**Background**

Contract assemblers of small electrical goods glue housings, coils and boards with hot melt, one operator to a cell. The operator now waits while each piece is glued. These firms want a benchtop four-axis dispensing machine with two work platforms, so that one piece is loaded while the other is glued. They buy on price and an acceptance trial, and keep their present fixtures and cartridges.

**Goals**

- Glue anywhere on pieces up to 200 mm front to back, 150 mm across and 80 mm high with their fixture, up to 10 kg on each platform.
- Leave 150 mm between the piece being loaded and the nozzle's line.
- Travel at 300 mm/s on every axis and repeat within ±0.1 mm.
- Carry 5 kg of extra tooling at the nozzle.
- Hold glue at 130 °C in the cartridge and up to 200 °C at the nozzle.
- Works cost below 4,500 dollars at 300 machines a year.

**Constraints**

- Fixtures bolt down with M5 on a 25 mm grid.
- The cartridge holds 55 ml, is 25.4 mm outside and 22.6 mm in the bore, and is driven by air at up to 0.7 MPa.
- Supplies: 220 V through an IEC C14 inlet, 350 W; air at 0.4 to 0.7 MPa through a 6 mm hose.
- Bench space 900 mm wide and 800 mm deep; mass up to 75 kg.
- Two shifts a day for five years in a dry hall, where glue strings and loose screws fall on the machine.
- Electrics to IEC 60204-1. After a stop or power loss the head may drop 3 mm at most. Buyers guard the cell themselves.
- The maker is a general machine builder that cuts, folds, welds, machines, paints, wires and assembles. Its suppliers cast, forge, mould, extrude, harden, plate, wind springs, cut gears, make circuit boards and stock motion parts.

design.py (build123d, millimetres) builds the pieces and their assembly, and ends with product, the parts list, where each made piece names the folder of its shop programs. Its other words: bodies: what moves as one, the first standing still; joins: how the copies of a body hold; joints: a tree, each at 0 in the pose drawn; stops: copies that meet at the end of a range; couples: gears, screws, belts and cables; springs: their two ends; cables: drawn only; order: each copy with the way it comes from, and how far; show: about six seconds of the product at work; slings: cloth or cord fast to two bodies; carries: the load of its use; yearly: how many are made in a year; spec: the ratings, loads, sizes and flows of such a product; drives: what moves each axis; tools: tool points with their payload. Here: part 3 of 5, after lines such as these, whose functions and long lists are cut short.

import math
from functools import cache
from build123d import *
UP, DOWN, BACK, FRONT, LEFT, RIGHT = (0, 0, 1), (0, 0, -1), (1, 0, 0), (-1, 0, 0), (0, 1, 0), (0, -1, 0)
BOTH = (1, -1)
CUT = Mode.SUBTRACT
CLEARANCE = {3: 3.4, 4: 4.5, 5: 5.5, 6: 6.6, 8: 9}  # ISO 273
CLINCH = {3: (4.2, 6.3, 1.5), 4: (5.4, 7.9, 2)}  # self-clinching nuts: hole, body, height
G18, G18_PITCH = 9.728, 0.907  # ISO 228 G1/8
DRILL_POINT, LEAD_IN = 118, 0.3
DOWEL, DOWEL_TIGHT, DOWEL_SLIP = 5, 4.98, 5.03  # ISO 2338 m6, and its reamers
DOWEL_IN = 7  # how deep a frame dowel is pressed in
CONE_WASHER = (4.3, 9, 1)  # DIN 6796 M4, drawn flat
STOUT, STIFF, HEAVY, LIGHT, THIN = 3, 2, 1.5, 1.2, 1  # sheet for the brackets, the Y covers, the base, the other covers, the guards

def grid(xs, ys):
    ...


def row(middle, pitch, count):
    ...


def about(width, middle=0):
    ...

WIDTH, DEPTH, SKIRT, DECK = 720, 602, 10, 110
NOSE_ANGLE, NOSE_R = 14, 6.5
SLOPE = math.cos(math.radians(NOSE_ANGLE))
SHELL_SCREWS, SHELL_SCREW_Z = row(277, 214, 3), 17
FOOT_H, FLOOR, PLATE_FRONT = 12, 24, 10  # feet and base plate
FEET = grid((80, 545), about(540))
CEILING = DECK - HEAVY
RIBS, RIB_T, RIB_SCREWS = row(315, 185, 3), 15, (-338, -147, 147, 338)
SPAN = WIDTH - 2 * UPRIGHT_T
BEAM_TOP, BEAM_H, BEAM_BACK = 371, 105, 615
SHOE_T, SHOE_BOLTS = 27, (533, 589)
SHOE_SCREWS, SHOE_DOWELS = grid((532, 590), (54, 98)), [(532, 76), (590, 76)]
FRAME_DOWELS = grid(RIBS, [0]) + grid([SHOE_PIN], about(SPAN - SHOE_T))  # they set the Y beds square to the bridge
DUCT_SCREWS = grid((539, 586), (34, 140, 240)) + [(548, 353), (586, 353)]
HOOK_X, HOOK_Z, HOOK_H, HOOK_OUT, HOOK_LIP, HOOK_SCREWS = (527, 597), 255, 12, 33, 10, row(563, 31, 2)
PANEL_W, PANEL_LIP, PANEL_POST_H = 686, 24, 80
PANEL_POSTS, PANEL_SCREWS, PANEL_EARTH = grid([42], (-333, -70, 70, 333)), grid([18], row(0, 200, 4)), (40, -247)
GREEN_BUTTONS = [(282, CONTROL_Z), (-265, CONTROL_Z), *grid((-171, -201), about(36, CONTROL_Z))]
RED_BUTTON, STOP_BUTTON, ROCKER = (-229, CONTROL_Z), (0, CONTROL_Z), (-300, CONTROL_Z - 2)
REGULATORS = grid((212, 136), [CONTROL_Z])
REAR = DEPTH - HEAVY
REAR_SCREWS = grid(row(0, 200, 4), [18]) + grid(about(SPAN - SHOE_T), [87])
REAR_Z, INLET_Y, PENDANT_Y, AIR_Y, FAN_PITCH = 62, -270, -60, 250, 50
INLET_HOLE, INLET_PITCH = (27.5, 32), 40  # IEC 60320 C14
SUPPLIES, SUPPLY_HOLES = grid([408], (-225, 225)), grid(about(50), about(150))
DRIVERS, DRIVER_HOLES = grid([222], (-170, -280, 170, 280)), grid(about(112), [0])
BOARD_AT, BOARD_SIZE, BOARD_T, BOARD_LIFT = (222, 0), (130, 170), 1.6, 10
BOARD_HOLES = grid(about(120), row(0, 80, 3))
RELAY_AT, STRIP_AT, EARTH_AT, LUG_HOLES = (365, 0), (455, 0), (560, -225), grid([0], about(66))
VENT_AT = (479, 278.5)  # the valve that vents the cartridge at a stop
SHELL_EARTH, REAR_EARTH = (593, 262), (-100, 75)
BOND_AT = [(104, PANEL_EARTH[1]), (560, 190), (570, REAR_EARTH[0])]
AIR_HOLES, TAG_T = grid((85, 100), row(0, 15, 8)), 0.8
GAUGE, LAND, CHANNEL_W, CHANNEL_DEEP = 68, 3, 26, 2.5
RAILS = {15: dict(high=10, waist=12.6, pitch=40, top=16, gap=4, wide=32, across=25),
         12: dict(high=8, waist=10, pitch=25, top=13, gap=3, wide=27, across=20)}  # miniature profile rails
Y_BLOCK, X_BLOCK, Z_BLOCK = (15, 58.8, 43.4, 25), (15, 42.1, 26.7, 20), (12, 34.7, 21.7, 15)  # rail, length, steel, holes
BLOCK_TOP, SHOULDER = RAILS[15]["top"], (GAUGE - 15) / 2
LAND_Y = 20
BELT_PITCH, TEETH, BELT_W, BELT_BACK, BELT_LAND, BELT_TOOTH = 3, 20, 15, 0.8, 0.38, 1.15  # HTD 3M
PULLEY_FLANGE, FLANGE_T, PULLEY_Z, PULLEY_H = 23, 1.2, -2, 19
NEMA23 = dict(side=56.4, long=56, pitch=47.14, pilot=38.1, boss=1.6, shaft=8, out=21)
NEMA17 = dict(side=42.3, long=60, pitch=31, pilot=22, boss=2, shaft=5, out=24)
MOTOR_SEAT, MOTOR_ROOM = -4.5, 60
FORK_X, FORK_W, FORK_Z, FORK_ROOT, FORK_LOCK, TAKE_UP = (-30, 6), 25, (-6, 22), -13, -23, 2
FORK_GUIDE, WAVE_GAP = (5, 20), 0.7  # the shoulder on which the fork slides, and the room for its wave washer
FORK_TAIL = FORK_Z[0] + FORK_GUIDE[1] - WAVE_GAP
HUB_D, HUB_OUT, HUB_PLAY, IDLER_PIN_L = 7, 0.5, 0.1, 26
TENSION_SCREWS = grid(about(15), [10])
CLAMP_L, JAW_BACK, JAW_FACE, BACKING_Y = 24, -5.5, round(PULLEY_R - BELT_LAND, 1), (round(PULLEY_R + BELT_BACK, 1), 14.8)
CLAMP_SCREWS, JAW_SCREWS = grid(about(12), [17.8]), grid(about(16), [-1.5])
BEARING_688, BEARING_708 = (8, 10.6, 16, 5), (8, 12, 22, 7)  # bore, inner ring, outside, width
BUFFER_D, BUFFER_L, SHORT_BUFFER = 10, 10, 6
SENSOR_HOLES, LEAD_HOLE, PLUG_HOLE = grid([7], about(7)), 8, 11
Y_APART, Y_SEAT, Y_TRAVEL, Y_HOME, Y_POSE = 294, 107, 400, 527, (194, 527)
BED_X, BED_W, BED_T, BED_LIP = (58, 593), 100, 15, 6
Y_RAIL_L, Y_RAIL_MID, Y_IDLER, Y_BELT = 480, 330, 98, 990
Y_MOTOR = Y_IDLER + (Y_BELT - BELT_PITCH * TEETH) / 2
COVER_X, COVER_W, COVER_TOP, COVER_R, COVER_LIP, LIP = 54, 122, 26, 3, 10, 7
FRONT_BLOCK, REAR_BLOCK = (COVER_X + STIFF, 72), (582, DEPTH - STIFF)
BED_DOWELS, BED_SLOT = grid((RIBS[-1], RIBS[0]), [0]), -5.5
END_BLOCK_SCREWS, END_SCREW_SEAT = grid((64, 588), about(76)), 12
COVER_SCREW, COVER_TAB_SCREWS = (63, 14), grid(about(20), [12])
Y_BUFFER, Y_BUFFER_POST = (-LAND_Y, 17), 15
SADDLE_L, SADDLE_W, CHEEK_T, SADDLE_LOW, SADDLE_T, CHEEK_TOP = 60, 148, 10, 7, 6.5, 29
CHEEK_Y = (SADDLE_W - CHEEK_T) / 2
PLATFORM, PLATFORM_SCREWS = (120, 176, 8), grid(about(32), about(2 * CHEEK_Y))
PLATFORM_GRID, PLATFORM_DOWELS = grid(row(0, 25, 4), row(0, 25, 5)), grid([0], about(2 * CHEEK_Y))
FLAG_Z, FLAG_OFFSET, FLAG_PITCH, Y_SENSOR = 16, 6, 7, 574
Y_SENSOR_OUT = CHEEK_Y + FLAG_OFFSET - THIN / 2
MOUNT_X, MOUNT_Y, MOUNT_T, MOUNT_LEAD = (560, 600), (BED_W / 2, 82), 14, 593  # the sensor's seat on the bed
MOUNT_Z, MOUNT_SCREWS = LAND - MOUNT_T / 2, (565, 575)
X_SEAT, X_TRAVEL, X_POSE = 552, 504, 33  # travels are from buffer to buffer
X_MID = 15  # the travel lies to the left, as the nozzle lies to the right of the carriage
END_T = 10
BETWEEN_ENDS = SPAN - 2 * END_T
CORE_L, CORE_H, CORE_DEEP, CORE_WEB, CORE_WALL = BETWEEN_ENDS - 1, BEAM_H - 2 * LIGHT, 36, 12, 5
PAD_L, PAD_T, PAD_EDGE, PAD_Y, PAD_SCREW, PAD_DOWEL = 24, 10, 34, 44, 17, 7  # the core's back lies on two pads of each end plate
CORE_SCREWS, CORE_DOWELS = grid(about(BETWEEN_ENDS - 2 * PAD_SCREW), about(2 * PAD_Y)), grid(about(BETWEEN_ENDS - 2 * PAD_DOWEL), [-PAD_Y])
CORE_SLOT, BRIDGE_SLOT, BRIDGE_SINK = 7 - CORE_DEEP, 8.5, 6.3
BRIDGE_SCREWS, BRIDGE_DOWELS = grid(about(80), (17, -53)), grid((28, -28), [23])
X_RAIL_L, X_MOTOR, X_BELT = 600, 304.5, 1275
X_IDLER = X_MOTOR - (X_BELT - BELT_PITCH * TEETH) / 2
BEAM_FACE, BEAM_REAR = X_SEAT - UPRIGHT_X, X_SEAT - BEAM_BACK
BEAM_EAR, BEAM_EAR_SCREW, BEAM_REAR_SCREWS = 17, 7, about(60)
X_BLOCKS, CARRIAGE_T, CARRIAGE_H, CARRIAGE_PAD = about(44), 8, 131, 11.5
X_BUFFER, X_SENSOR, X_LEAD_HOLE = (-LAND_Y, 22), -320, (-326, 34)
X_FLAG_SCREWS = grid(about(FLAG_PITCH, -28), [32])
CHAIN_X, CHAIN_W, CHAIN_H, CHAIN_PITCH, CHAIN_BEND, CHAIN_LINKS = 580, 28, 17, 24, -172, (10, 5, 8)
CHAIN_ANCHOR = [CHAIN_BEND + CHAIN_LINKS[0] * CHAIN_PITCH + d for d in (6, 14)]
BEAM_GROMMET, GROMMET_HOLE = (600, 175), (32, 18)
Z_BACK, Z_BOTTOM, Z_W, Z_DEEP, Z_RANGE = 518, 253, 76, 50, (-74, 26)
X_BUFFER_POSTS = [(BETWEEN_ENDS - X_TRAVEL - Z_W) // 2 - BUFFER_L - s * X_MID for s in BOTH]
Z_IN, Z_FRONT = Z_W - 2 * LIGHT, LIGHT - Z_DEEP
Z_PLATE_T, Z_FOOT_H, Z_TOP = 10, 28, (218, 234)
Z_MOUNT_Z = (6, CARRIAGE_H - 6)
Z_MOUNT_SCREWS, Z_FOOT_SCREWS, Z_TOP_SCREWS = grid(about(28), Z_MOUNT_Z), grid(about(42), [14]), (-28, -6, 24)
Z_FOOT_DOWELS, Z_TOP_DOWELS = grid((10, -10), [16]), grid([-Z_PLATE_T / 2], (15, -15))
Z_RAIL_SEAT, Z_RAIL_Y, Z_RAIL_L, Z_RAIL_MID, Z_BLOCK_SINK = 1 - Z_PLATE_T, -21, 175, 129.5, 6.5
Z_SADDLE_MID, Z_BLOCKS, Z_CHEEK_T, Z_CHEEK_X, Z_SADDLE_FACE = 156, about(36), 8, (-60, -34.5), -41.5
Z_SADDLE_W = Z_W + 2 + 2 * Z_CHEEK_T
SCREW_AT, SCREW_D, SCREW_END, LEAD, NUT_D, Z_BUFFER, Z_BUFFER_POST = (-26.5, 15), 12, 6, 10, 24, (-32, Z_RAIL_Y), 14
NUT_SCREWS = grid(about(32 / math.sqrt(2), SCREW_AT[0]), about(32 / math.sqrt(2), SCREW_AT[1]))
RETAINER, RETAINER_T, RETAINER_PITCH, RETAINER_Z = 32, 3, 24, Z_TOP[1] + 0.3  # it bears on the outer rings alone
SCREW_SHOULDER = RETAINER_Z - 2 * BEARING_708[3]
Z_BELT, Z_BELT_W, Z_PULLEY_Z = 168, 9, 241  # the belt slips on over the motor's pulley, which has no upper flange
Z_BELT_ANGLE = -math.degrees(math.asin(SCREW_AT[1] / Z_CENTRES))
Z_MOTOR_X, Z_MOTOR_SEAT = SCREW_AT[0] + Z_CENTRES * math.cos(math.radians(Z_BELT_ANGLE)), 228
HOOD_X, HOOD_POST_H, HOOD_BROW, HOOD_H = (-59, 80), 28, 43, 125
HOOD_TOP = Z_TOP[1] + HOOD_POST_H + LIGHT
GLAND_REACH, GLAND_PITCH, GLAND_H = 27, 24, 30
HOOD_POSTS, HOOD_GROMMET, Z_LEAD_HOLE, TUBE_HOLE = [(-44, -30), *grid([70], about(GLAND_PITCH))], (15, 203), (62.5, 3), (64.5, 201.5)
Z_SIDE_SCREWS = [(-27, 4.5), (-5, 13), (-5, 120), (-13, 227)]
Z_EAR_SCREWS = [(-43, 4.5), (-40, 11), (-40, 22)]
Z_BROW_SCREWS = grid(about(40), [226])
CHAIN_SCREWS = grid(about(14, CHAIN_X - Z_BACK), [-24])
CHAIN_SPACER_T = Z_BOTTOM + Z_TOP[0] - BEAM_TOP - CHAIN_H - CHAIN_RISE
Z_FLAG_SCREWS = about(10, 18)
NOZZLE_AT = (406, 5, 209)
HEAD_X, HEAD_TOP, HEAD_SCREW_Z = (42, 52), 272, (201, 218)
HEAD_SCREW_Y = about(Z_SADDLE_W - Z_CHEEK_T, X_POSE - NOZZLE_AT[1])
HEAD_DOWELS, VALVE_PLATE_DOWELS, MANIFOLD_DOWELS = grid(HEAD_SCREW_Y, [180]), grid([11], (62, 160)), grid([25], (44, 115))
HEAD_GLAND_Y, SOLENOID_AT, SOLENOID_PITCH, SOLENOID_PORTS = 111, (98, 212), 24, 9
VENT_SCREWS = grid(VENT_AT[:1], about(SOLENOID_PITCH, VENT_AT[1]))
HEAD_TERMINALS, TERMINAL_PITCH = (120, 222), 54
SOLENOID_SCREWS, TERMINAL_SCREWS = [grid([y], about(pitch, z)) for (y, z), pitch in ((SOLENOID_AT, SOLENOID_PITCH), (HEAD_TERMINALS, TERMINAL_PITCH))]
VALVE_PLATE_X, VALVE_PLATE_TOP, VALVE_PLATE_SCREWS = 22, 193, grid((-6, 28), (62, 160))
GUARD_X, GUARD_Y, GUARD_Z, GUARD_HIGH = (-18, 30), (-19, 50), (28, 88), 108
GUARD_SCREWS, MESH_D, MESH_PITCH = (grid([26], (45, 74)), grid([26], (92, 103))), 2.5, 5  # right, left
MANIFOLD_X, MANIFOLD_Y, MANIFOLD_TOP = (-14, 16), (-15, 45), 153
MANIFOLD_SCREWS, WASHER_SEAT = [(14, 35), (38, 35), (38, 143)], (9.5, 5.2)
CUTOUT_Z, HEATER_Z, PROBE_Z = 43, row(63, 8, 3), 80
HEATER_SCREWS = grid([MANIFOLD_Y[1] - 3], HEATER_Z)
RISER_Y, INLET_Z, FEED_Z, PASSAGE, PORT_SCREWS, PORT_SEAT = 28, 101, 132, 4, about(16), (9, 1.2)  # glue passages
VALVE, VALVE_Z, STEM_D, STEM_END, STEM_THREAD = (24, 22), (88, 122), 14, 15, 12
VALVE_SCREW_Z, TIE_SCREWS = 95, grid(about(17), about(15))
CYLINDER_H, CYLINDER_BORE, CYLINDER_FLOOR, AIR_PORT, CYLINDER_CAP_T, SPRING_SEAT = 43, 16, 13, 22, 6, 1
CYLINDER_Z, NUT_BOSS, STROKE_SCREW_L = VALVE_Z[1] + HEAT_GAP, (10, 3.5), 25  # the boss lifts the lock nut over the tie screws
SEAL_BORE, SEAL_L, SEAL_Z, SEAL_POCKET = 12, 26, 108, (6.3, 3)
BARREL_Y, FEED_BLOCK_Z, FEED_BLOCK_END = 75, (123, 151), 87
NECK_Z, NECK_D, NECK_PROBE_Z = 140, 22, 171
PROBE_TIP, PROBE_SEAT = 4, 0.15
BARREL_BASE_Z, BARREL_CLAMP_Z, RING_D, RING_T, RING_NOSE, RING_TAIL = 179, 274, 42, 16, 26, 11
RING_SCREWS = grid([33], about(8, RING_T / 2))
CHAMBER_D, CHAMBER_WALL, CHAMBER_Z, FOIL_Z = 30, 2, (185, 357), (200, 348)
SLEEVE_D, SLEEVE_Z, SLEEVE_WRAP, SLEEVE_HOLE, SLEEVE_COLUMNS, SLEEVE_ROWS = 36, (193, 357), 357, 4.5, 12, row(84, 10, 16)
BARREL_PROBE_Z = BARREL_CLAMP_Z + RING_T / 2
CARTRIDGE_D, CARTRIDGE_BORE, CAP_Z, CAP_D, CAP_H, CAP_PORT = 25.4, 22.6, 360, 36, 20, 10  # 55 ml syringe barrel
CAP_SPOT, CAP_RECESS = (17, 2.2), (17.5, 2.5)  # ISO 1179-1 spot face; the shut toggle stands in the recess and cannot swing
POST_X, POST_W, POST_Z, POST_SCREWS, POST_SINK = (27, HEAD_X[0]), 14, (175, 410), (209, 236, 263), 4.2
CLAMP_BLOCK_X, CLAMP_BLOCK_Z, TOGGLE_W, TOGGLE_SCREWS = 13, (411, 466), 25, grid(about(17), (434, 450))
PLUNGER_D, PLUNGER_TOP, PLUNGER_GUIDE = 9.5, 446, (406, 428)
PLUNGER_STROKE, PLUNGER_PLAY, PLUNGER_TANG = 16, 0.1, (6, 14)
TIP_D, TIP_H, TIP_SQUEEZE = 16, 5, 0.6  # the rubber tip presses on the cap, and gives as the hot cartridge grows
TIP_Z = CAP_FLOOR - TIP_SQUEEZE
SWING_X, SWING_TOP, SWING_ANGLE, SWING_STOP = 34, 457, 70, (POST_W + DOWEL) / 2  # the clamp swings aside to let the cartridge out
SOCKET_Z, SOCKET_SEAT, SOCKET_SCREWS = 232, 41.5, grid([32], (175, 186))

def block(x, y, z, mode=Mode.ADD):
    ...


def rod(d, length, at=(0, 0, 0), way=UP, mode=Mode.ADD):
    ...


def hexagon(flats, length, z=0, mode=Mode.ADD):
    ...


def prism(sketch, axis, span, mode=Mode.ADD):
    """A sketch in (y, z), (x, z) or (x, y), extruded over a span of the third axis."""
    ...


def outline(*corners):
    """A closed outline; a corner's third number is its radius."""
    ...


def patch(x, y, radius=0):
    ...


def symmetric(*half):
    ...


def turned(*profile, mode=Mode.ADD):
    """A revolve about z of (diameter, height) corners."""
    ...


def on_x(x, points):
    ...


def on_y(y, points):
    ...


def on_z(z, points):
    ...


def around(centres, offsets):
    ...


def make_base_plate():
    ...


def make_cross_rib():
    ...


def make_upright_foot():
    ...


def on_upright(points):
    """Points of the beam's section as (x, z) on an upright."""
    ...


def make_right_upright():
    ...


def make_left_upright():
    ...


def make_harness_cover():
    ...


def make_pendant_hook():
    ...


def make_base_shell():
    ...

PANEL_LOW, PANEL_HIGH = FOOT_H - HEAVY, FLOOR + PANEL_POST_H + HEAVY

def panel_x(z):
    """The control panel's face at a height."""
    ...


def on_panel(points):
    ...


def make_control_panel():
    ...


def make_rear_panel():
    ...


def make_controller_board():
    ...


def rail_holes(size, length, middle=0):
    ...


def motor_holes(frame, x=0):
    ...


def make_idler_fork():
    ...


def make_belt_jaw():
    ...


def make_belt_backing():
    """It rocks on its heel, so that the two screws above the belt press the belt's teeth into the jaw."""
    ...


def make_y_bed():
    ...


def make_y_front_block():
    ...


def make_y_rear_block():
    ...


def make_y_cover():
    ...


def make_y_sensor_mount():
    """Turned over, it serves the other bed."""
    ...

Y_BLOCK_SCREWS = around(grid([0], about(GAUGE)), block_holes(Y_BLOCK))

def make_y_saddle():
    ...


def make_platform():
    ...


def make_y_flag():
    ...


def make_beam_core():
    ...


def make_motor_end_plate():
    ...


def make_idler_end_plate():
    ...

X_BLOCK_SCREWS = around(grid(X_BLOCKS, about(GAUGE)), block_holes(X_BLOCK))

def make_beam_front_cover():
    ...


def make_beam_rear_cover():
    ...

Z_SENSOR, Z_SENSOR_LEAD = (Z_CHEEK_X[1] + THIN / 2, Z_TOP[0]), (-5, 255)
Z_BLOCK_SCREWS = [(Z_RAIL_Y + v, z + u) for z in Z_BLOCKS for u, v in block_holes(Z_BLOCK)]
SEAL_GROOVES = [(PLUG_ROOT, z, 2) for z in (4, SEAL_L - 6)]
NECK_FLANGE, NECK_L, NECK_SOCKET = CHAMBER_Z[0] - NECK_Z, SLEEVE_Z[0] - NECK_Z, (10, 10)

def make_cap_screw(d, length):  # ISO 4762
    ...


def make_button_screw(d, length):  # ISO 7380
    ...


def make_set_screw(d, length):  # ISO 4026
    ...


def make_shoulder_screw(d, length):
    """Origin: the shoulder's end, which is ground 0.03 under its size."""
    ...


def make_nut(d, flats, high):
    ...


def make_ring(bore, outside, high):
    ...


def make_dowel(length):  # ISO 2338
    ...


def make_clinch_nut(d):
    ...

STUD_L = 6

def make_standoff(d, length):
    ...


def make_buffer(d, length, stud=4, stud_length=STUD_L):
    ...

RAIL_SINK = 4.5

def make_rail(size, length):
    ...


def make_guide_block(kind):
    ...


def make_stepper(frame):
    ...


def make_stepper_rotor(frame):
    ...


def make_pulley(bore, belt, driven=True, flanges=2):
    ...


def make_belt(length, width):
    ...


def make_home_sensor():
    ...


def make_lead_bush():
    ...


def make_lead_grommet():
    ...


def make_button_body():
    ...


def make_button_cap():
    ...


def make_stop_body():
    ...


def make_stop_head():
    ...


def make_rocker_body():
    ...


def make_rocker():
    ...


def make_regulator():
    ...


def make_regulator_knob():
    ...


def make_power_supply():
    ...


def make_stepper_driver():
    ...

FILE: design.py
def make_stop_relay():
    with BuildPart() as p:
        block(about(30), about(76), (0, 4))
        block(about(30), about(56), (4, 22))
        block(about(22), about(28), (22, 57))
        for at in on_z(0, LUG_HOLES):
            rod(CLEARANCE[4], 4, at, mode=CUT)
    return p.part


def make_terminal_strip():
    with BuildPart() as p:
        block(about(22), about(76), (0, 4))
        block(about(22), about(56), (4, 17))
        for y in row(0, 9, 6):
            block(about(22), about(7.5, y), (12, 17), CUT)
        for at in on_z(0, LUG_HOLES):
            rod(CLEARANCE[4], 4, at, mode=CUT)
    return p.part


@cache
def make_earth_tag():
    with BuildPart() as p:
        rod(8, TAG_T)
        block(about(4), (-14, 0), (0, TAG_T))
        block(about(4), (-14, -7), (0, 4))
        rod(4.3, TAG_T, mode=CUT)
    return p.part


def make_mains_inlet():
    with BuildPart() as p:
        prism(symmetric((15.5, -18), (25, -4), (25, 4), (15.5, 18)), "z", (0, 3))
        prism(patch(about(INLET_HOLE[0] - 0.4), about(INLET_HOLE[1] - 0.4), 2), "z", (-35, 0))
        prism(symmetric((12, -3), (12, 8), (7, 13)), "z", (-13, 3), CUT)
        block(about(22), about(7, -10), (3, 4))  # fuse drawer
        for x, y in ((-7, 3), (7, 3), (0, 7)):
            block(about(2, x), about(4, y), (-13, 0))
        for x in about(INLET_PITCH):
            rod(CLEARANCE[3], 3, (x, 0, 0), mode=CUT)
    return p.part


def make_fan():
    with BuildPart() as p:
        prism(patch(about(60), about(60), 4), "z", (-25, 0))
        rod(57, 25, way=DOWN, mode=CUT)
        rod(28, 23, way=DOWN)
        with Locations((0, 0, -1.5)):
            with PolarLocations(21, 4, 45):
                Box(17, 3, 3)
        with Locations((0, 0, -14)):
            with PolarLocations(19.5, 7):
                Box(15, 16, 1, rotation=(50, 0, 0))
        for at in on_z(0, grid(about(FAN_PITCH), about(FAN_PITCH))):
            rod(4, 10, at, DOWN, CUT)
    return p.part


def make_panel_socket(d, bore):
    """A round socket or bulkhead: flange in front of the panel, threaded barrel behind."""
    with BuildPart() as p:
        turned((0, -12), (d, -12), (d, 0), (d + 3, 0), (d + 3, 2), (d - 1, 2), (d - 1, 8), (bore, 8), (bore, -4), (0, -4))
    return p.part


def make_heater_socket():
    with BuildPart() as p:
        turned((0, -5), (11, -5), (11, -2), (15, -2), (15, 0), (12, 0), (12, 11), (9.6, 11), (9.6, 2), (0, 2))
    return p.part


def make_heater_plug():
    with BuildPart() as p:
        turned((0, 3), (9.3, 3), (9.3, 11), (12, 11), (12, 6), (16, 6), (16, 14), (14, 14), (15, 28), (11, 30), (10, 37), (0, 37))
    return p.part


def make_solenoid_valve():
    with BuildPart() as p:
        block((-15, 0), about(18), (-18, 18))
        block((-14, -1), about(16), (18, 36))
        for z in about(SOLENOID_PORTS):
            rod(8, 5, (-15, 0, z), FRONT)
        for z in about(SOLENOID_PITCH):
            rod(3.3, 15, (0, 0, z), FRONT, CUT)
    return p.part


def make_terminal_block():
    with BuildPart() as p:
        block((-3, 0), about(14), about(TERMINAL_PITCH + 7))
        block((-14, 0), about(14), about(TERMINAL_PITCH - 8))
        for z in row(0, 3.5, 12):
            block((-14, -13), (-6, -3), about(2, z), CUT)
        for z in about(TERMINAL_PITCH):
            rod(CLEARANCE[3], 3, (0, 0, z), FRONT, CUT)
    return p.part


def make_push_in_fitting():
    with BuildPart() as p:
        hexagon(10, 4)
        turned((0, -3.5), (5, -3.5), (5, 0), (9.8, 0), (9.8, 14.5), (7, 14.5), (7, 15.5), (9, 15.5), (9, 16.7), (0, 16.7))
        rod(2.5, 8, (0, 0, -4), mode=CUT)
        rod(4, 15, (0, 0, 1.7), mode=CUT)
    return p.part


def make_bleed_screw():
    with BuildPart() as p:
        turned((0, -6), (5, -6), (5, 0), (11, 0), (11, 7), (16, 7), (16, 13), (14, 14), (0, 14))
        with Locations((0, 0, 11)):
            with PolarLocations(8.3, 12):
                Cylinder(0.8, 8, mode=CUT)
    return p.part


def make_screw_plug():  # DIN 908 M8 x 1
    with BuildPart() as p:
        turned((0, -8), (6.6, -8), (8, -7.3), (8, 0), (12, 0), (12, 2.5), (11, 3), (0, 3))
        hexagon(4, 4, -1, CUT)
    return p.part

def make_probe(stem, tail):
    with BuildPart() as p:
        rod(4, stem, way=DOWN)
        hexagon(8, 6)
        rod(6, tail, (0, 0, 6))
    return p.part


def make_sprung_probe():
    reach = RING_NOSE - CHAMBER_D / 2 + PROBE_SEAT
    point = PROBE_TIP / 2 / math.tan(math.radians(DRILL_POINT / 2))
    with BuildPart() as p:
        turned((0, -reach - point), (PROBE_TIP, -reach), (PROBE_TIP, -7), (5, -7), (5, 0), (6, 0), (6, 30), (8, 30), (8, 38), (6, 38), (6, 44), (0, 44))
        hexagon(8, 6)
    return p.part


def make_barrel_heater():
    with BuildPart() as p:
        turned((CHAMBER_D + 0.1, FOIL_Z[0]), (CHAMBER_D + 2, FOIL_Z[0]), (CHAMBER_D + 2, FOIL_Z[1]), (CHAMBER_D + 0.1, FOIL_Z[1]))
        rod(10, CHAMBER_D, (0, 0, BARREL_PROBE_Z), FRONT, CUT)
    return p.part


def make_cutout():
    with BuildPart() as p:
        turned((0, -STUD_L), (4, -STUD_L), (4, 0), (16, 0), (16, 4), (15, 4), (15, 11), (0, 11))
        for x in about(9):
            block(about(0.8, x), about(4.8), (11, 17))
    return p.part


@cache
def make_cartridge_heater():
    with BuildPart() as p:
        rod(6, 30, way=DOWN)
        rod(4.5, 2)
    return p.part


def make_glue_cartridge():
    top, nose = CAP_Z - SLEEVE_Z[0], 1.6 - NECK_SOCKET[1]
    with BuildPart() as p:
        turned((PASSAGE, nose), (9.9, nose), (9.9, 0), (20, 0), (CARTRIDGE_D, 3), (CARTRIDGE_D, top - 2), (34, top - 2), (34, top), (CARTRIDGE_BORE, top), (CARTRIDGE_BORE, 6), (PASSAGE, 1))
    return p.part


def make_cartridge_piston():
    with BuildPart() as p:
        turned((0, 0), (CARTRIDGE_BORE, 6), (CARTRIDGE_BORE, 18), (CARTRIDGE_BORE - 2, 18), (CARTRIDGE_BORE - 2, 7), (0, 1.5))
    return p.part


def make_air_coupler():
    with BuildPart() as p:
        turned((0, -7), (G18, -7), (G18, 0), (12, 0), (12, 58), (10, 58), (10, 66), (7, 72), (0, 72))
        hexagon(14, 7)
        rod(PASSAGE, 80, (0, 0, -7), mode=CUT)
    return p.part


def make_coupler_sleeve():
    with BuildPart() as p:
        turned((12, 16), (17, 16), (19, 18), (19, 27), (15, 32), (15, 39), (19, 44), (19, 50), (15, 54), (12, 54))
    return p.part


TOGGLE_PIVOT, HANDLE_ANGLE = (-5, 473), 35


def make_toggle_clamp():
    low, top = PLUNGER_GUIDE
    bore = PLUNGER_D + PLUNGER_PLAY
    with BuildPart() as p:
        block((CLAMP_BLOCK_X - 3, CLAMP_BLOCK_X), about(TOGGLE_W), CLAMP_BLOCK_Z)
        rod(17, top - low, (0, 0, low))
        block((0, CLAMP_BLOCK_X - 3), about(10), (CLAMP_BLOCK_Z[0], top))
        prism(outline((11, 448), (11, 464), (1, 479, 4), (-11, 479, 5), (-11, 466)), "y", about(6))
        prism(outline((-4, 438), (4, 442), (-8, 462), (-15, 457)), "y", about(5))
        rod(6, 14, (TOGGLE_PIVOT[0], -7, TOGGLE_PIVOT[1]), LEFT)
        for at in on_x(CLAMP_BLOCK_X, TOGGLE_SCREWS):
            rod(CLEARANCE[4], 3, at, FRONT, CUT)
        for s in BOTH:
            prism(outline((-10, 477), (-1, 472), (-15, 442), (-24, 440), (-25, 447), (-19, 450)), "y", sorted((s * 2, s * 4.5)))
        add(make_toggle_grip(), mode=CUT)
        rod(bore, top - low, (0, 0, low), mode=CUT)
        block(about(bore), about(PLUNGER_TANG[0] + PLUNGER_PLAY), (top, PLUNGER_TOP + PLUNGER_STROKE), CUT)
    return p.part


def make_toggle_plunger():
    pad = TIP_Z + TIP_H
    wide, long = PLUNGER_TANG
    with BuildPart() as p:  # one piece with its spindle, which sets the tip's squeeze
        turned((0, pad), (TIP_D, pad), (TIP_D, pad + 1), (PLUNGER_D, pad + 2), (PLUNGER_D, PLUNGER_TOP), (0, PLUNGER_TOP))
        for s in BOTH:
            block(about(PLUNGER_D), (s * wide / 2, s * PLUNGER_D), (PLUNGER_TOP - long, PLUNGER_TOP), CUT)
    return p.part


def make_toggle_tip():
    with BuildPart() as p:
        rod(TIP_D, TIP_H)
    return p.part


@cache
def make_toggle_grip():
    with BuildPart() as p:
        with BuildSketch(Plane.XZ):
            with Locations((-33, 431)):
                SlotOverall(40, 14, rotation=90 - HANDLE_ANGLE)
        extrude(amount=6, both=True)
        fillet(p.edges().filter_by(Plane.XZ), 3)
    return p.part


# ================================================================ where the units and the repeated pieces stand
def seats(frames, points, way):
    """Places for fasteners that go in along a way at these points of each frame."""
    frames = frames if isinstance(frames, list) else [frames]
    return [frame * Plane(at, z_dir=-Vector(way)).location for frame in frames for at in points]


def dowels(frames, points, way, deep=DOWEL_IN):
    """Places for dowels that are pressed in along a way at these points."""
    return each(seats(frames, points, way), Pos(0, 0, -deep))


def each(frames, *offsets):
    return [frame * offset for frame in frames for offset in offsets]


def facing(at, x_dir, z_dir):
    return Plane(at, x_dir, z_dir).location


def both_sides(frames, half, points):
    """Places for screws that go inward from both sides."""
    return seats(frames, on_y(half, points), RIGHT) + seats(frames, on_y(-half, points), LEFT)


def outward(half, points):
    return seats(BASE, on_y(half, points), LEFT) + seats(BASE, on_y(-half, points), RIGHT)


BASE = Location()
PANEL = facing((panel_x(PANEL_LOW), 0, PANEL_LOW), RIGHT, (-SLOPE, 0, math.sin(math.radians(NOSE_ANGLE))))
REAR_PANEL = facing((REAR, 0, 0), LEFT, BACK)
Y_AXES = [Pos(0, s * Y_APART / 2, Y_SEAT) for s in BOTH]
Y_SLIDES = [axis * Pos(x, 0, 0) for axis, x in zip(Y_AXES, Y_POSE)]
X_AXIS = facing((X_SEAT, 0, BEAM_TOP - BEAM_H / 2), RIGHT, FRONT)
X_SLIDE = X_AXIS * Pos(-X_POSE, 0, 0)
MOTORS = each(Y_AXES, Pos(Y_MOTOR, 0, 0) * Rot(0, 0, 90)) + [X_AXIS * Pos(X_MOTOR, 0, 0) * Rot(0, 0, 90)]
SHAFTS = each(MOTORS, Rot(0, 0, 90))
IDLERS = each(Y_AXES, Pos(Y_IDLER, 0, 0)) + [X_AXIS * Pos(X_IDLER, 0, 0)]
Z_UNIT = Pos(Z_BACK, X_POSE, Z_BOTTOM)
Z_SLIDE = Z_UNIT * Pos(0, 0, Z_SADDLE_MID)
Z_RAIL = facing((Z_RAIL_SEAT, Z_RAIL_Y, 0), UP, FRONT)
Z_SCREW = Z_UNIT * Pos(*SCREW_AT, 0)
Z_MOTOR = Z_UNIT * Pos(Z_MOTOR_X, 0, Z_MOTOR_SEAT)
Z_SHAFTS = each([Z_UNIT * Pos(Z_MOTOR_X, 0, 0), Z_SCREW], Rot(0, 0, Z_BELT_ANGLE))
Z_PULLEYS = each(Z_SHAFTS, Pos(0, 0, Z_PULLEY_Z))
HEAD = Pos(*NOZZLE_AT)
BARREL = HEAD * Pos(0, BARREL_Y, 0)
BRACKETS = [Z_UNIT * Pos(HOOD_POSTS[1][0], 0, HOOD_TOP), HEAD * Pos(sum(HEAD_X) / 2, HEAD_GLAND_Y, HEAD_TOP) * Rot(0, 0, 180)]
HEATER_SOCKET = HEAD * facing((0, SOCKET_SEAT + STOUT, SOCKET_Z), BACK, RIGHT)
CYLINDER_TOP = CYLINDER_Z + CYLINDER_H
BUTTONS = [PANEL * Pos(*at, 0) for at in on_panel(GREEN_BUTTONS + [RED_BUTTON])]
STOP, MAINS_SWITCH = [PANEL * Pos(*at, 0) for at in on_panel([STOP_BUTTON, ROCKER])]
PANEL_STUDS = [facing((*PANEL_EARTH, PANEL_HIGH - HEAVY), RIGHT, DOWN), facing((*SHELL_EARTH, CEILING), LEFT, DOWN), facing((REAR, *REAR_EARTH), RIGHT, FRONT)]
PANEL_TAGS = each(PANEL_STUDS, Pos(0, 0, CLINCH[4][2]))
PANEL_TAGS[1] = Pos(*SHELL_EARTH, DECK)  # the shell's lies outside, beside the left Y cover
EARTH_TAGS = [Pos(*at, FLOOR) * Rot(0, 0, turn) for at, turn in zip(BOND_AT + [EARTH_AT], (-90, 180, -90, 0))]
KNOBS = [PANEL * Pos(*at, 0) for at in on_panel(REGULATORS)]
INLET, PENDANT_SOCKET, AIR_INLET = [REAR_PANEL * Pos(y, REAR_Z, HEAVY) for y in (INLET_Y, PENDANT_Y, AIR_Y)]
SLIDES = Y_SLIDES + [X_SLIDE]
SENSOR_MOUNTS = [axis * Pos(0, 0, MOUNT_Z) * Rot(turn, 0, 0) for axis, turn in zip(Y_AXES, (0, 180))]
FIXED_BEARINGS = each([Z_SCREW], Pos(0, 0, SCREW_SHOULDER), Pos(0, 0, SCREW_SHOULDER + BEARING_708[3]))
SEAL_ENDS = [HEAD * Pos(0, 0, SEAL_Z + SEAL_POCKET[1]) * Rot(180, 0, 0), HEAD * Pos(0, 0, SEAL_Z + SEAL_L - SEAL_POCKET[1])]
SENSORS = [axis * Pos(Y_SENSOR, s * Y_SENSOR_OUT, LAND) for axis, s in zip(Y_AXES, BOTH)]
SENSORS += [X_AXIS * Pos(X_SENSOR, LAND_Y, LAND) * Rot(0, 0, 180), Z_UNIT * facing((Z_SENSOR[0], Z_W / 2, Z_SENSOR[1]), UP, LEFT)]
Y_FLAGS = [slide * facing((SADDLE_L / 2, s * CHEEK_Y, FLAG_Z), (0, s, 0), BACK) for slide, s in zip(Y_SLIDES, BOTH)]
Y_STOPS = seats(Y_AXES, on_x(FRONT_BLOCK[1], [Y_BUFFER]), FRONT) + seats(Y_AXES, on_x(REAR_BLOCK[0], [Y_BUFFER]), BACK)
SUPPLY_SEATS = [Pos(x, y, FLOOR) * Rot(0, 0, 180 * (y > 0)) for x, y in SUPPLIES]
VENT_VALVE = facing((*VENT_AT, FLOOR), DOWN, RIGHT)  # it lies on its back, ports up
FLOATING_BEARING = Z_SCREW * Pos(0, 0, Z_FOOT_H - BEARING_688[3])
MANIFOLD_SIDE = HEAD * facing((0, MANIFOLD_Y[1], 0), FRONT, LEFT)
X_STOPS = outward(BETWEEN_ENDS / 2, on_upright([X_BUFFER]))
MANIFOLD_WASHERS = seats(HEAD, on_x(MANIFOLD_X[0] + WASHER_SEAT[1], MANIFOLD_SCREWS), BACK)
VALVE_WASHERS = seats(HEAD, on_y(MANIFOLD_Y[1] - WASHER_SEAT[1], grid(PORT_SCREWS, [VALVE_SCREW_Z])), RIGHT)
SWING = BARREL * Pos(SWING_X, 0, SWING_TOP)
CAP_SEAT = BARREL * facing((CAP_SPOT[1] - CAP_D / 2, 0, CAP_Z + CAP_PORT), UP, FRONT)
COUPLER = CAP_SEAT * Pos(0, 0, 1)

places = {
    "Rubber foot": seats(BASE, on_z(FOOT_H, FEET), UP),
    "Cross rib": [Pos(x, 0, FLOOR) for x in RIBS],
    "Rib screw": seats(BASE, on_z(FOOT_H, grid(RIBS, RIB_SCREWS)), UP),
    "Upright foot": [Pos(0, y, 0) for y in about(SPAN - SHOE_T)],
    "Frame dowel": dowels(BASE, on_z(FLOOR, FRAME_DOWELS), UP),
    "Upright foot screw": seats(BASE, on_z(FOOT_H, grid(SHOE_BOLTS, about(SPAN - SHOE_T))), UP),
    "Upright screw": outward(SPAN / 2 - SHOE_T, SHOE_SCREWS),
    "Upright dowel": outward(SPAN / 2 + 8, SHOE_DOWELS),
    "Harness cover screw": seats(BASE, on_y(WIDTH / 2 + LIGHT, DUCT_SCREWS), RIGHT),
    "Hook screw": seats(BASE, on_y(-WIDTH / 2 - STIFF, grid(HOOK_SCREWS, [HOOK_Z])), LEFT),
    "Shell screw": both_sides(BASE, WIDTH / 2, grid(SHELL_SCREWS, [SHELL_SCREW_Z])),
    "Panel earth nut": PANEL_STUDS,
    "Panel earth tag": PANEL_TAGS,
    "Panel earth screw": each(PANEL_TAGS, Pos(0, 0, TAG_T)),
    "Earth tag": EARTH_TAGS,
    "Earth screw": each(EARTH_TAGS, Pos(0, 0, TAG_T)),
    "Panel standoff": [Pos(*at, FLOOR) for at in PANEL_POSTS],
    "Panel screw": seats(BASE, on_z(PANEL_HIGH, PANEL_POSTS), DOWN) + seats(BASE, on_z(PANEL_LOW, PANEL_SCREWS), UP),
    "Push button": BUTTONS,
    "Green button cap": BUTTONS[:-1],
    "Button nut": each(BUTTONS + [STOP], Pos(0, 0, -HEAVY) * Rot(180, 0, 0)),
    "Air regulator": KNOBS,
    "Regulator knob": KNOBS,
    "Regulator ring nut": KNOBS,
    "Rear panel screw": seats(BASE, on_x(DEPTH, REAR_SCREWS), FRONT),
    "Fan screw": seats(REAR_PANEL, on_z(HEAVY, grid(about(FAN_PITCH), about(FAN_PITCH, REAR_Z))), DOWN),
    "Inlet clinch nut": seats(INLET, on_z(-HEAVY, grid(about(INLET_PITCH), [0])), UP),
    "Inlet screw": seats(INLET, on_z(3, grid(about(INLET_PITCH), [0])), DOWN),
    "Rear socket nut": each([PENDANT_SOCKET, AIR_INLET], Pos(0, 0, -HEAVY) * Rot(180, 0, 0)),
    "Supply screw": seats(BASE, on_z(FOOT_H, around(SUPPLIES, SUPPLY_HOLES)), UP),
    "Stepper driver": [Pos(x, y, FLOOR) * Rot(0, 0, 180 * (y > 0)) for x, y in DRIVERS],
    "Electrics screw": seats(BASE, on_z(FLOOR + 4, around(DRIVERS, DRIVER_HOLES) + around([RELAY_AT, STRIP_AT], LUG_HOLES)), DOWN),
    "Board standoff": [Pos(*at, FLOOR) for at in around([BOARD_AT], BOARD_HOLES)],
    "Vent valve screw": seats(BASE, on_z(FLOOR + 15, VENT_SCREWS), DOWN),
    "Board screw": seats(BASE, on_z(FLOOR + BOARD_LIFT + BOARD_T, around([BOARD_AT], BOARD_HOLES)), DOWN),
    # the three belt drives: Y1, Y2, X
    "Stepper motor": each(MOTORS, Pos(0, 0, MOTOR_SEAT)),
    "Stepper rotor": each(SHAFTS, Pos(0, 0, MOTOR_SEAT)),
    "Motor screw": seats(MOTORS, on_z(MOTOR_SEAT - 5, motor_holes(NEMA23)), UP),
    "Drive pulley": each(SHAFTS, Pos(0, 0, PULLEY_Z)),
    "Pulley set screw": seats(SHAFTS, [(NEMA23["shaft"] / 2 + 3.5, 0, BELT_W / 2)], FRONT),
    "Idler fork": IDLERS,
    "Idler wheel": each(IDLERS, Pos(0, 0, PULLEY_Z)),
    "Idler hub": each(IDLERS, Pos(0, 0, PULLEY_Z - HUB_OUT)),
    "Idler pin": each(IDLERS, Pos(0, 0, FORK_Z[0])),
    "Fork lock screw": seats(IDLERS, [(FORK_LOCK, 0, FORK_Z[0])], DOWN),
    "Fork wave washer": seats(IDLERS, [(FORK_LOCK, 0, FORK_TAIL)], DOWN),
    "Tension screw": seats(IDLERS, on_x(FORK_X[0] - 8, TENSION_SCREWS), BACK),
    "Belt jaw": SLIDES,
    "Belt backing": SLIDES,
    "Belt clamp screw": seats(SLIDES, on_y(BACKING_Y[1], CLAMP_SCREWS), RIGHT),
    "Belt jaw screw": seats(Y_SLIDES, on_z(BLOCK_TOP + 3, JAW_SCREWS), DOWN) + seats(X_SLIDE, on_z(BLOCK_TOP + 4.8, JAW_SCREWS), DOWN),
    "Home sensor": SENSORS,
    "Sensor screw": seats(SENSORS, on_z(3, SENSOR_HOLES), DOWN),
    "Lead grommet": seats(Z_UNIT, on_y(Z_IN / 2, [Z_SENSOR_LEAD, TUBE_HOLE]), RIGHT),
    # Y axes
    "Y bed": Y_AXES,
    "Y bed dowel": dowels(Y_AXES, on_z(-BED_T, BED_DOWELS), DOWN),
    "Y sensor mount": SENSOR_MOUNTS,
    "Lead bush": [axis * Pos(MOUNT_LEAD, s * Y_SENSOR_OUT, LAND - MOUNT_T) for axis, s in zip(Y_AXES, BOTH)],
    "Sensor mount screw": seats(SENSOR_MOUNTS, on_y(MOUNT_Y[1], grid(MOUNT_SCREWS, [0])), RIGHT),
    "Y bed screw": seats(Y_AXES, on_z(LAND - 6, grid(RIBS, about(2 * LAND_Y))), DOWN),
    "Y rail": each(Y_AXES, *[Pos(Y_RAIL_MID, y, 0) for y in about(GAUGE)]),
    "Y guide block": each(Y_SLIDES, *[Pos(0, y, 0) for y in about(GAUGE)]),
    "Y rail screw": seats(Y_AXES, on_z(RAILS[15]["high"] - RAIL_SINK, grid(rail_holes(15, Y_RAIL_L, Y_RAIL_MID), about(GAUGE))), DOWN),
    "Y belt": IDLERS[:2],
    "Y front block": Y_AXES,
    "Y rear block": Y_AXES,
    "End block screw": seats(Y_AXES, on_z(END_SCREW_SEAT, END_BLOCK_SCREWS), DOWN),
    "Y buffer standoff": Y_STOPS,
    "Y buffer": each(Y_STOPS, Pos(0, 0, Y_BUFFER_POST)),
    "Y cover": each(Y_AXES, Pos(0, 0, COVER_TOP - STIFF)),
    "Y cover screw": both_sides(Y_AXES, COVER_W / 2, [COVER_SCREW]) + seats(Y_AXES, on_x(DEPTH, COVER_TAB_SCREWS), FRONT),
    "Y saddle": Y_SLIDES,
    "Y saddle screw": seats(Y_SLIDES, on_z(BLOCK_TOP + 3, Y_BLOCK_SCREWS), DOWN),
    "Platform": each(Y_SLIDES, Pos(0, 0, CHEEK_TOP)),
    "Platform screw": seats(Y_SLIDES, on_z(CHEEK_TOP + PLATFORM[2] - 5.2, PLATFORM_SCREWS), DOWN),
    "Platform dowel": seats(Y_SLIDES, on_z(CHEEK_TOP - 9, PLATFORM_DOWELS), DOWN),
    "Y flag": Y_FLAGS,
    "Y flag screw": seats(Y_FLAGS, on_z(THIN, grid([0], about(FLAG_PITCH))), DOWN),
    # X axis
    "X rail": each([X_AXIS], *[Pos(-X_MID, y, 0) for y in about(GAUGE)]),
    "X guide block": each([X_SLIDE], *[Pos(x, y, 0) for y, x in grid(about(GAUGE), X_BLOCKS)]),
    "X rail screw": seats(X_AXIS, on_z(RAILS[15]["high"] - RAIL_SINK, grid(rail_holes(15, X_RAIL_L, -X_MID), about(GAUGE))), DOWN),
    "Core screw": seats(X_AXIS, on_z(-CORE_DEEP - PAD_T, CORE_SCREWS), UP),
    "Core dowel": dowels(X_AXIS, on_z(-CORE_DEEP, CORE_DOWELS), DOWN, PAD_T),
    "Bridge screw": outward(BETWEEN_ENDS / 2 + BRIDGE_SINK, on_upright(BRIDGE_SCREWS)),
    "Bridge dowel": outward(SPAN / 2 + 8, on_upright(BRIDGE_DOWELS)),
    "X buffer": [stop * Pos(0, 0, post) for stop, post in zip(X_STOPS, X_BUFFER_POSTS)],
    "Beam front screw": both_sides(X_AXIS, BEAM_H / 2, grid(about(SPAN - END_T), [BEAM_FACE - BEAM_EAR_SCREW])),
    "Beam rear screw": seats(X_AXIS, on_z(BEAM_REAR, grid(about(SPAN - END_T), BEAM_REAR_SCREWS)), UP),
    "X carriage screw": seats(X_SLIDE, on_z(BLOCK_TOP + 4.8, X_BLOCK_SCREWS), DOWN),
    "X flag screw": seats(X_SLIDE, on_z(BLOCK_TOP + CARRIAGE_T + THIN, X_FLAG_SCREWS), DOWN),
    "Chain anchor screw": seats(BASE, on_z(BEAM_TOP + 2, grid([CHAIN_X], CHAIN_ANCHOR)), DOWN),
    "Grommet": [Pos(*BEAM_GROMMET, BEAM_TOP - LIGHT) * Rot(0, 0, 90), Z_UNIT * facing((HOOD_X[1] - LIGHT, *HOOD_GROMMET), LEFT, BACK)],
    # Z unit
    "Z unit screw": seats(Z_UNIT, on_x(X_SEAT - BLOCK_TOP - Z_BACK, Z_MOUNT_SCREWS), FRONT),
    "Z unit dowel": seats(Z_UNIT, on_x(9, grid([0], Z_MOUNT_Z)), BACK),
    "Z guide block": [Z_SLIDE * Pos(0, 0, z) * Z_RAIL for z in Z_BLOCKS],
    "Z rail screw": seats(Z_UNIT * Z_RAIL, on_z(RAILS[12]["high"] - RAIL_SINK, grid(rail_holes(12, Z_RAIL_L, Z_RAIL_MID), [0])), DOWN),
    "Z foot screw": seats(Z_UNIT, on_x(-4.5, Z_FOOT_SCREWS), FRONT),
    "Z foot dowel": dowels(Z_UNIT, on_x(-Z_PLATE_T, Z_FOOT_DOWELS), FRONT),
    "Z top dowel": dowels(Z_UNIT, on_z(Z_TOP[0], Z_TOP_DOWELS), DOWN),
    "Z top screw": seats(Z_UNIT, on_z(Z_TOP[1] - 5.5, grid([-Z_PLATE_T / 2], Z_TOP_SCREWS)), DOWN),
    "Fixed bearing inner ring": FIXED_BEARINGS,
    "Fixed bearing outer ring": FIXED_BEARINGS,
    "Retainer screw": seats(Z_SCREW, on_z(RETAINER_Z + RETAINER_T, grid(about(RETAINER_PITCH), about(RETAINER_PITCH))), DOWN),
    "Z motor screw": seats(Z_UNIT, on_z(Z_TOP[1], motor_holes(NEMA17, Z_MOTOR_X)), DOWN),
    "Z pulley set screw": [seats(pulley, [(flat + 4, 0, Z_BELT_W / 2 + 2)], FRONT)[0] for pulley, flat in zip(Z_PULLEYS, (2, 2.5))],
    "Z saddle screw": seats(Z_SLIDE, on_x(Z_SADDLE_FACE + Z_BLOCK_SINK, Z_BLOCK_SCREWS), BACK),
    "Ball nut screw": seats(Z_SLIDE, on_z(-SADDLE_L / 2 - 10, NUT_SCREWS), UP),
    "Z flag screw": seats(Z_SLIDE, on_x(Z_CHEEK_X[1] + THIN, grid([(Z_SADDLE_W - Z_CHEEK_T) / 2], Z_FLAG_SCREWS)), FRONT),
    "Z front cover screw": both_sides(Z_UNIT, Z_W / 2, Z_EAR_SCREWS) + seats(Z_UNIT, on_x(-Z_DEEP, Z_BROW_SCREWS), BACK),
    "Z side cover screw": both_sides(Z_UNIT, Z_W / 2, Z_SIDE_SCREWS),
    "Hood standoff": [Z_UNIT * Pos(*at, Z_TOP[1]) for at in HOOD_POSTS],
    "Chain end screw": seats(Z_UNIT, on_z(Z_TOP[1] - 1.5, CHAIN_SCREWS), DOWN),
    "Chain end nut": seats(Z_UNIT, on_z(Z_TOP[0] - CHAIN_SPACER_T - 2, CHAIN_SCREWS), UP),
    "Conduit bracket": BRACKETS,
    "Conduit bracket screw": seats(BRACKETS, on_z(STOUT, grid([0], about(GLAND_PITCH))), DOWN),
    "Conduit gland": each(BRACKETS, Pos(GLAND_REACH, 0, STOUT) * Rot(0, 0, 30)),
    "Gland nut": each(BRACKETS, Pos(GLAND_REACH, 0, 0) * Rot(180, 0, 30)),
    # head
    "Head screw": seats(HEAD, on_x(HEAD_X[0], grid(HEAD_SCREW_Y[:1], HEAD_SCREW_Z)), BACK),
    "Sunk head screw": seats(HEAD, on_x(HEAD_X[0] + 4.2, grid(HEAD_SCREW_Y[1:], HEAD_SCREW_Z)), BACK),
    "Valve plate screw": seats(HEAD, on_x(HEAD_X[1] - 5.5, VALVE_PLATE_SCREWS), FRONT),
    "Solenoid screw": seats(HEAD, on_x(HEAD_X[0] - 15, SOLENOID_SCREWS), BACK),
    "Terminal block screw": seats(HEAD, on_x(HEAD_X[0] - 3, TERMINAL_SCREWS), BACK),
    "Head dowel": dowels(HEAD, on_x(HEAD_X[1], HEAD_DOWELS), FRONT) + dowels(HEAD, on_x(HEAD_X[0], VALVE_PLATE_DOWELS), BACK),
    "Manifold dowel": dowels(HEAD, on_x(VALVE_PLATE_X, MANIFOLD_DOWELS), BACK),
    "Thermal spacer": seats(HEAD, on_x(VALVE_PLATE_X, MANIFOLD_SCREWS), BACK),
    "Manifold washer": MANIFOLD_WASHERS,
    "Manifold screw": each(MANIFOLD_WASHERS, Pos(0, 0, CONE_WASHER[2])),
    "Valve heater": [MANIFOLD_SIDE * Pos(0, z, 0) for z in HEATER_Z],
    "Heater set screw": seats(HEAD, on_x(MANIFOLD_X[0] + 1, HEATER_SCREWS), BACK),
    "Guard screw": seats(HEAD, on_y(GUARD_Y[0], GUARD_SCREWS[0]), LEFT) + seats(HEAD, on_y(GUARD_Y[1], GUARD_SCREWS[1]), RIGHT),
    "Valve washer": VALVE_WASHERS,
    "Valve screw": each(VALVE_WASHERS, Pos(0, 0, CONE_WASHER[2])),
    "Cylinder insulator": seats(HEAD, on_z(VALVE_Z[1], TIE_SCREWS), DOWN),
    "Feed block screw": seats(HEAD, on_y(FEED_BLOCK_END, grid(PORT_SCREWS, [FEED_Z])), RIGHT),
    "Tie screw": seats(HEAD, on_z(CYLINDER_TOP + CYLINDER_CAP_T, TIE_SCREWS), DOWN),
    "Port O-ring": (seats(HEAD, [(0, (VALVE[1] + PORT_SEAT[1]) / 2, INLET_Z)], LEFT) + seats(HEAD, [(0, MANIFOLD_Y[1] - PORT_SEAT[1] / 2, FEED_Z)], RIGHT)
                    + seats(HEAD, [(0, 0, STEM_END + PORT_SEAT[1] / 2)], UP)),
    "Plug O-ring": [HEAD * Pos(0, 0, SEAL_Z + z + w / 2) for _, z, w in SEAL_GROOVES] + [BARREL * Pos(0, 0, NECK_Z + SEAL_GROOVES[0][1] + 1)],
    "Backing ring": SEAL_ENDS,
    "Needle seal": each(SEAL_ENDS, Pos(0, 0, 1.9)),
    "Socket bracket screw": seats(HEAD, on_y(SOCKET_SEAT + STOUT, SOCKET_SCREWS), RIGHT),

    "Post screw": seats(BARREL, on_x(POST_X[0] + POST_SINK, grid([0], POST_SCREWS)), BACK),
    "Barrel holder screw": seats(BARREL, on_y(-POST_W / 2 - RING_TAIL, around(grid([0], (BARREL_BASE_Z, BARREL_CLAMP_Z)), RING_SCREWS)), LEFT),
    "Toggle clamp screw": seats(BARREL, on_x(CLAMP_BLOCK_X - 3, TOGGLE_SCREWS), BACK),
}


if __name__ == "__main__":
    assembly = Compound(children=[
        Pos(0, 0, FOOT_H) * make_base_plate(),  # Base plate-1
        *[place * make_buffer(40, FOOT_H, 8, 10) for place in places["Rubber foot"]],  # Rubber foot
        *[place * make_cross_rib() for place in places["Cross rib"]],  # Cross rib
        *[place * make_cap_screw(6, 20) for place in places["Rib screw"]],  # Rib screw
        *[place * make_upright_foot() for place in places["Upright foot"]],  # Upright foot
        *[place * make_dowel(16) for place in places["Frame dowel"]],  # Frame dowel
        *[place * make_cap_screw(8, 25) for place in places["Upright foot screw"]],  # Upright foot screw
        Pos(0, -SPAN / 2, 0) * make_right_upright(),  # Right upright-1
        Pos(0, SPAN / 2, 0) * make_left_upright(),  # Left upright-1
        *[place * make_cap_screw(6, 35) for place in places["Upright screw"]],  # Upright screw
        *[place * make_dowel(16) for place in places["Upright dowel"]],  # Upright dowel
        facing((0, WIDTH / 2 + LIGHT, 0), BACK, RIGHT) * make_harness_cover(),  # Harness cover-1
        *[place * make_button_screw(3, 6) for place in places["Harness cover screw"]],  # Harness cover screw
        facing((sum(HOOK_X) / 2, -WIDTH / 2, HOOK_Z), BACK, RIGHT) * make_pendant_hook(),  # Pendant hook-1
        *[place * make_cap_screw(4, 8) for place in places["Hook screw"]],  # Hook screw
        Pos(0, 0, CEILING) * make_base_shell(),  # Base shell-1
        *[place * make_button_screw(4, 8) for place in places["Shell screw"]],  # Shell screw
        PANEL * Pos(0, 0, -HEAVY) * make_control_panel(),  # Control panel-1
        *[place * make_clinch_nut(4) for place in places["Panel earth nut"]],  # Panel earth nut
        *[place * make_earth_tag() for place in places["Panel earth tag"]],  # Panel earth tag
        *[place * make_button_screw(4, 5) for place in places["Panel earth screw"]],  # Panel earth screw
        *[place * make_standoff(4, PANEL_POST_H) for place in places["Panel standoff"]],  # Panel standoff
        *[place * make_button_screw(4, 8) for place in places["Panel screw"]],  # Panel screw
        *[place * make_button_body() for place in places["Push button"]],  # Push button
        *[place * make_button_cap() for place in places["Green button cap"]],  # Green button cap
        BUTTONS[-1] * make_button_cap(),  # Red button cap-1
        STOP * make_stop_body(),  # Stop button-1
        STOP * make_stop_head(),  # Stop button head-1
        *[place * make_nut(16, 19, 3) for place in places["Button nut"]],  # Button nut
        MAINS_SWITCH * make_rocker_body(),  # Mains switch-1
        MAINS_SWITCH * make_rocker(),  # Mains switch rocker-1
        *[place * make_regulator() for place in places["Air regulator"]],  # Air regulator
        *[place * make_regulator_knob() for place in places["Regulator knob"]],  # Regulator knob
        *[place * make_ring(26, 32, 7) for place in places["Regulator ring nut"]],  # Regulator ring nut
        REAR_PANEL * make_rear_panel(),  # Rear panel-1
        *[place * make_button_screw(4, 8) for place in places["Rear panel screw"]],  # Rear panel screw
        REAR_PANEL * Pos(0, REAR_Z, 0) * make_fan(),  # Fan-1
        *[place * make_button_screw(4, 10) for place in places["Fan screw"]],  # Fan screw
        INLET * make_mains_inlet(),  # Mains inlet-1
        *[place * make_clinch_nut(3) for place in places["Inlet clinch nut"]],  # Inlet clinch nut
        *[place * make_button_screw(3, 8) for place in places["Inlet screw"]],  # Inlet screw
        PENDANT_SOCKET * make_panel_socket(16, 12.5),  # Pendant socket-1
        AIR_INLET * make_panel_socket(16, 6),  # Air inlet-1
        *[place * make_nut(16, 19, 3) for place in places["Rear socket nut"]],  # Rear socket nut
        SUPPLY_SEATS[0] * make_power_supply(),  # Motor supply-1
        SUPPLY_SEATS[1] * make_power_supply(),  # Control supply-1
        *[place * make_cap_screw(4, 16) for place in places["Supply screw"]],  # Supply screw
        *[place * make_stepper_driver() for place in places["Stepper driver"]],  # Stepper driver
        Pos(*RELAY_AT, FLOOR) * make_stop_relay(),  # Stop relay-1
        Pos(*STRIP_AT, FLOOR) * make_terminal_strip(),  # Terminal strip-1
        VENT_VALVE * make_solenoid_valve(),  # Vent valve-1
        *[place * make_cap_screw(3, 20) for place in places["Vent valve screw"]],  # Vent valve screw
        *[place * make_cap_screw(4, 12) for place in places["Electrics screw"]],  # Electrics screw
        *[place * make_earth_tag() for place in places["Earth tag"]],  # Earth tag
        *[place * make_cap_screw(4, 12) for place in places["Earth screw"]],  # Earth screw
        Pos(*BOARD_AT, FLOOR + BOARD_LIFT) * make_controller_board(),  # Controller board-1
        *[place * make_standoff(3, BOARD_LIFT) for place in places["Board standoff"]],  # Board standoff
        *[place * make_button_screw(3, 6) for place in places["Board screw"]],  # Board screw
        *[place * make_stepper(NEMA23) for place in places["Stepper motor"]],  # Stepper motor
        *[place * make_stepper_rotor(NEMA23) for place in places["Stepper rotor"]],  # Stepper rotor
        *[place * make_cap_screw(4, 12) for place in places["Motor screw"]],  # Motor screw
        *[place * make_pulley(NEMA23["shaft"], BELT_W) for place in places["Drive pulley"]],  # Drive pulley
        *[place * make_set_screw(4, 4) for place in places["Pulley set screw"]],  # Pulley set screw
        *[place * make_idler_fork() for place in places["Idler fork"]],  # Idler fork
        *[place * make_pulley(HUB_D + 0.1, BELT_W, driven=False) for place in places["Idler wheel"]],  # Idler wheel
        *[place * make_ring(DOWEL_SLIP, HUB_D, PULLEY_H + 2 * HUB_OUT) for place in places["Idler hub"]],  # Idler hub
        *[place * make_dowel(IDLER_PIN_L) for place in places["Idler pin"]],  # Idler pin
        *[place * make_shoulder_screw(*FORK_GUIDE) for place in places["Fork lock screw"]],  # Fork lock screw
        *[place * make_ring(5.3, 9, WAVE_GAP) for place in places["Fork wave washer"]],  # Fork wave washer
        *[place * make_cap_screw(3, 16) for place in places["Tension screw"]],  # Tension screw
        *[place * make_belt(Y_BELT, BELT_W) for place in places["Y belt"]],  # Y belt
        IDLERS[2] * make_belt(X_BELT, BELT_W),  # X belt-1
        *[place * make_belt_jaw() for place in places["Belt jaw"]],  # Belt jaw
        *[place * make_belt_backing() for place in places["Belt backing"]],  # Belt backing
        *[place * make_button_screw(3, 10) for place in places["Belt clamp screw"]],  # Belt clamp screw
        *[place * make_cap_screw(3, 10) for place in places["Belt jaw screw"]],  # Belt jaw screw
        *[place * make_home_sensor() for place in places["Home sensor"]],  # Home sensor
        *[place * make_button_screw(3, 8) for place in places["Sensor screw"]],  # Sensor screw
        *[place * make_lead_grommet() for place in places["Lead grommet"]],  # Lead grommet
        *[place * make_y_bed() for place in places["Y bed"]],  # Y bed
        *[place * make_dowel(16) for place in places["Y bed dowel"]],  # Y bed dowel
        *[place * make_y_sensor_mount() for place in places["Y sensor mount"]],  # Y sensor mount
        *[place * make_lead_bush() for place in places["Lead bush"]],  # Lead bush
        *[place * make_cap_screw(4, 40) for place in places["Sensor mount screw"]],  # Sensor mount screw
        *[place * make_cap_screw(5, 20) for place in places["Y bed screw"]],  # Y bed screw
        *[place * make_rail(15, Y_RAIL_L) for place in places["Y rail"]],  # Y rail
        *[place * make_guide_block(Y_BLOCK) for place in places["Y guide block"]],  # Y guide block
        *[place * make_cap_screw(3, 12) for place in places["Y rail screw"]],  # Y rail screw
        *[place * make_y_front_block() for place in places["Y front block"]],  # Y front block
        *[place * make_y_rear_block() for place in places["Y rear block"]],  # Y rear block
        *[place * make_cap_screw(4, 20) for place in places["End block screw"]],  # End block screw
        *[place * make_standoff(4, Y_BUFFER_POST) for place in places["Y buffer standoff"]],  # Y buffer standoff
        *[place * make_buffer(BUFFER_D, BUFFER_L) for place in places["Y buffer"]],  # Y buffer
        *[place * make_y_cover() for place in places["Y cover"]],  # Y cover
        *[place * make_button_screw(3, 8) for place in places["Y cover screw"]],  # Y cover screw
        *[place * make_y_saddle() for place in places["Y saddle"]],  # Y saddle
        *[place * make_cap_screw(3, 6) for place in places["Y saddle screw"]],  # Y saddle screw
        *[place * make_platform() for place in places["Platform"]],  # Platform
        *[place * make_cap_screw(5, 12) for place in places["Platform screw"]],  # Platform screw
        *[place * make_dowel(16) for place in places["Platform dowel"]],  # Platform dowel
        *[place * make_y_flag() for place in places["Y flag"]],  # Y flag
        *[place * make_button_screw(3, 6) for place in places["Y flag screw"]],  # Y flag screw
        X_AXIS * make_beam_core(),  # Beam core-1
        X_AXIS * Pos((SPAN - END_T) / 2, 0, 0) * make_motor_end_plate(),  # Motor end plate-1
        X_AXIS * Pos((END_T - SPAN) / 2, 0, 0) * make_idler_end_plate(),  # Idler end plate-1
        *[place * make_cap_screw(6, 20) for place in places["Core screw"]],  # Core screw
        *[place * make_dowel(16) for place in places["Core dowel"]],  # Core dowel
        *[place * make_cap_screw(6, 12) for place in places["Bridge screw"]],  # Bridge screw
        *[place * make_dowel(16) for place in places["Bridge dowel"]],  # Bridge dowel
        *[place * make_rail(15, X_RAIL_L) for place in places["X rail"]],  # X rail
        *[place * make_guide_block(X_BLOCK) for place in places["X guide block"]],  # X guide block
        *[place * make_cap_screw(3, 12) for place in places["X rail screw"]],  # X rail screw
        X_STOPS[0] * make_standoff(4, X_BUFFER_POSTS[0]),  # X buffer standoff-1
        X_STOPS[1] * make_standoff(4, X_BUFFER_POSTS[1]),  # Long X buffer standoff-1
        *[place * make_buffer(BUFFER_D, BUFFER_L) for place in places["X buffer"]],  # X buffer
        X_AXIS * Pos(0, 0, BEAM_FACE - LIGHT) * make_beam_front_cover(),  # Beam front cover-1
        *[place * make_button_screw(3, 6) for place in places["Beam front screw"]],  # Beam front screw
        X_AXIS * Pos(0, 0, BEAM_REAR) * make_beam_rear_cover(),  # Beam rear cover-1
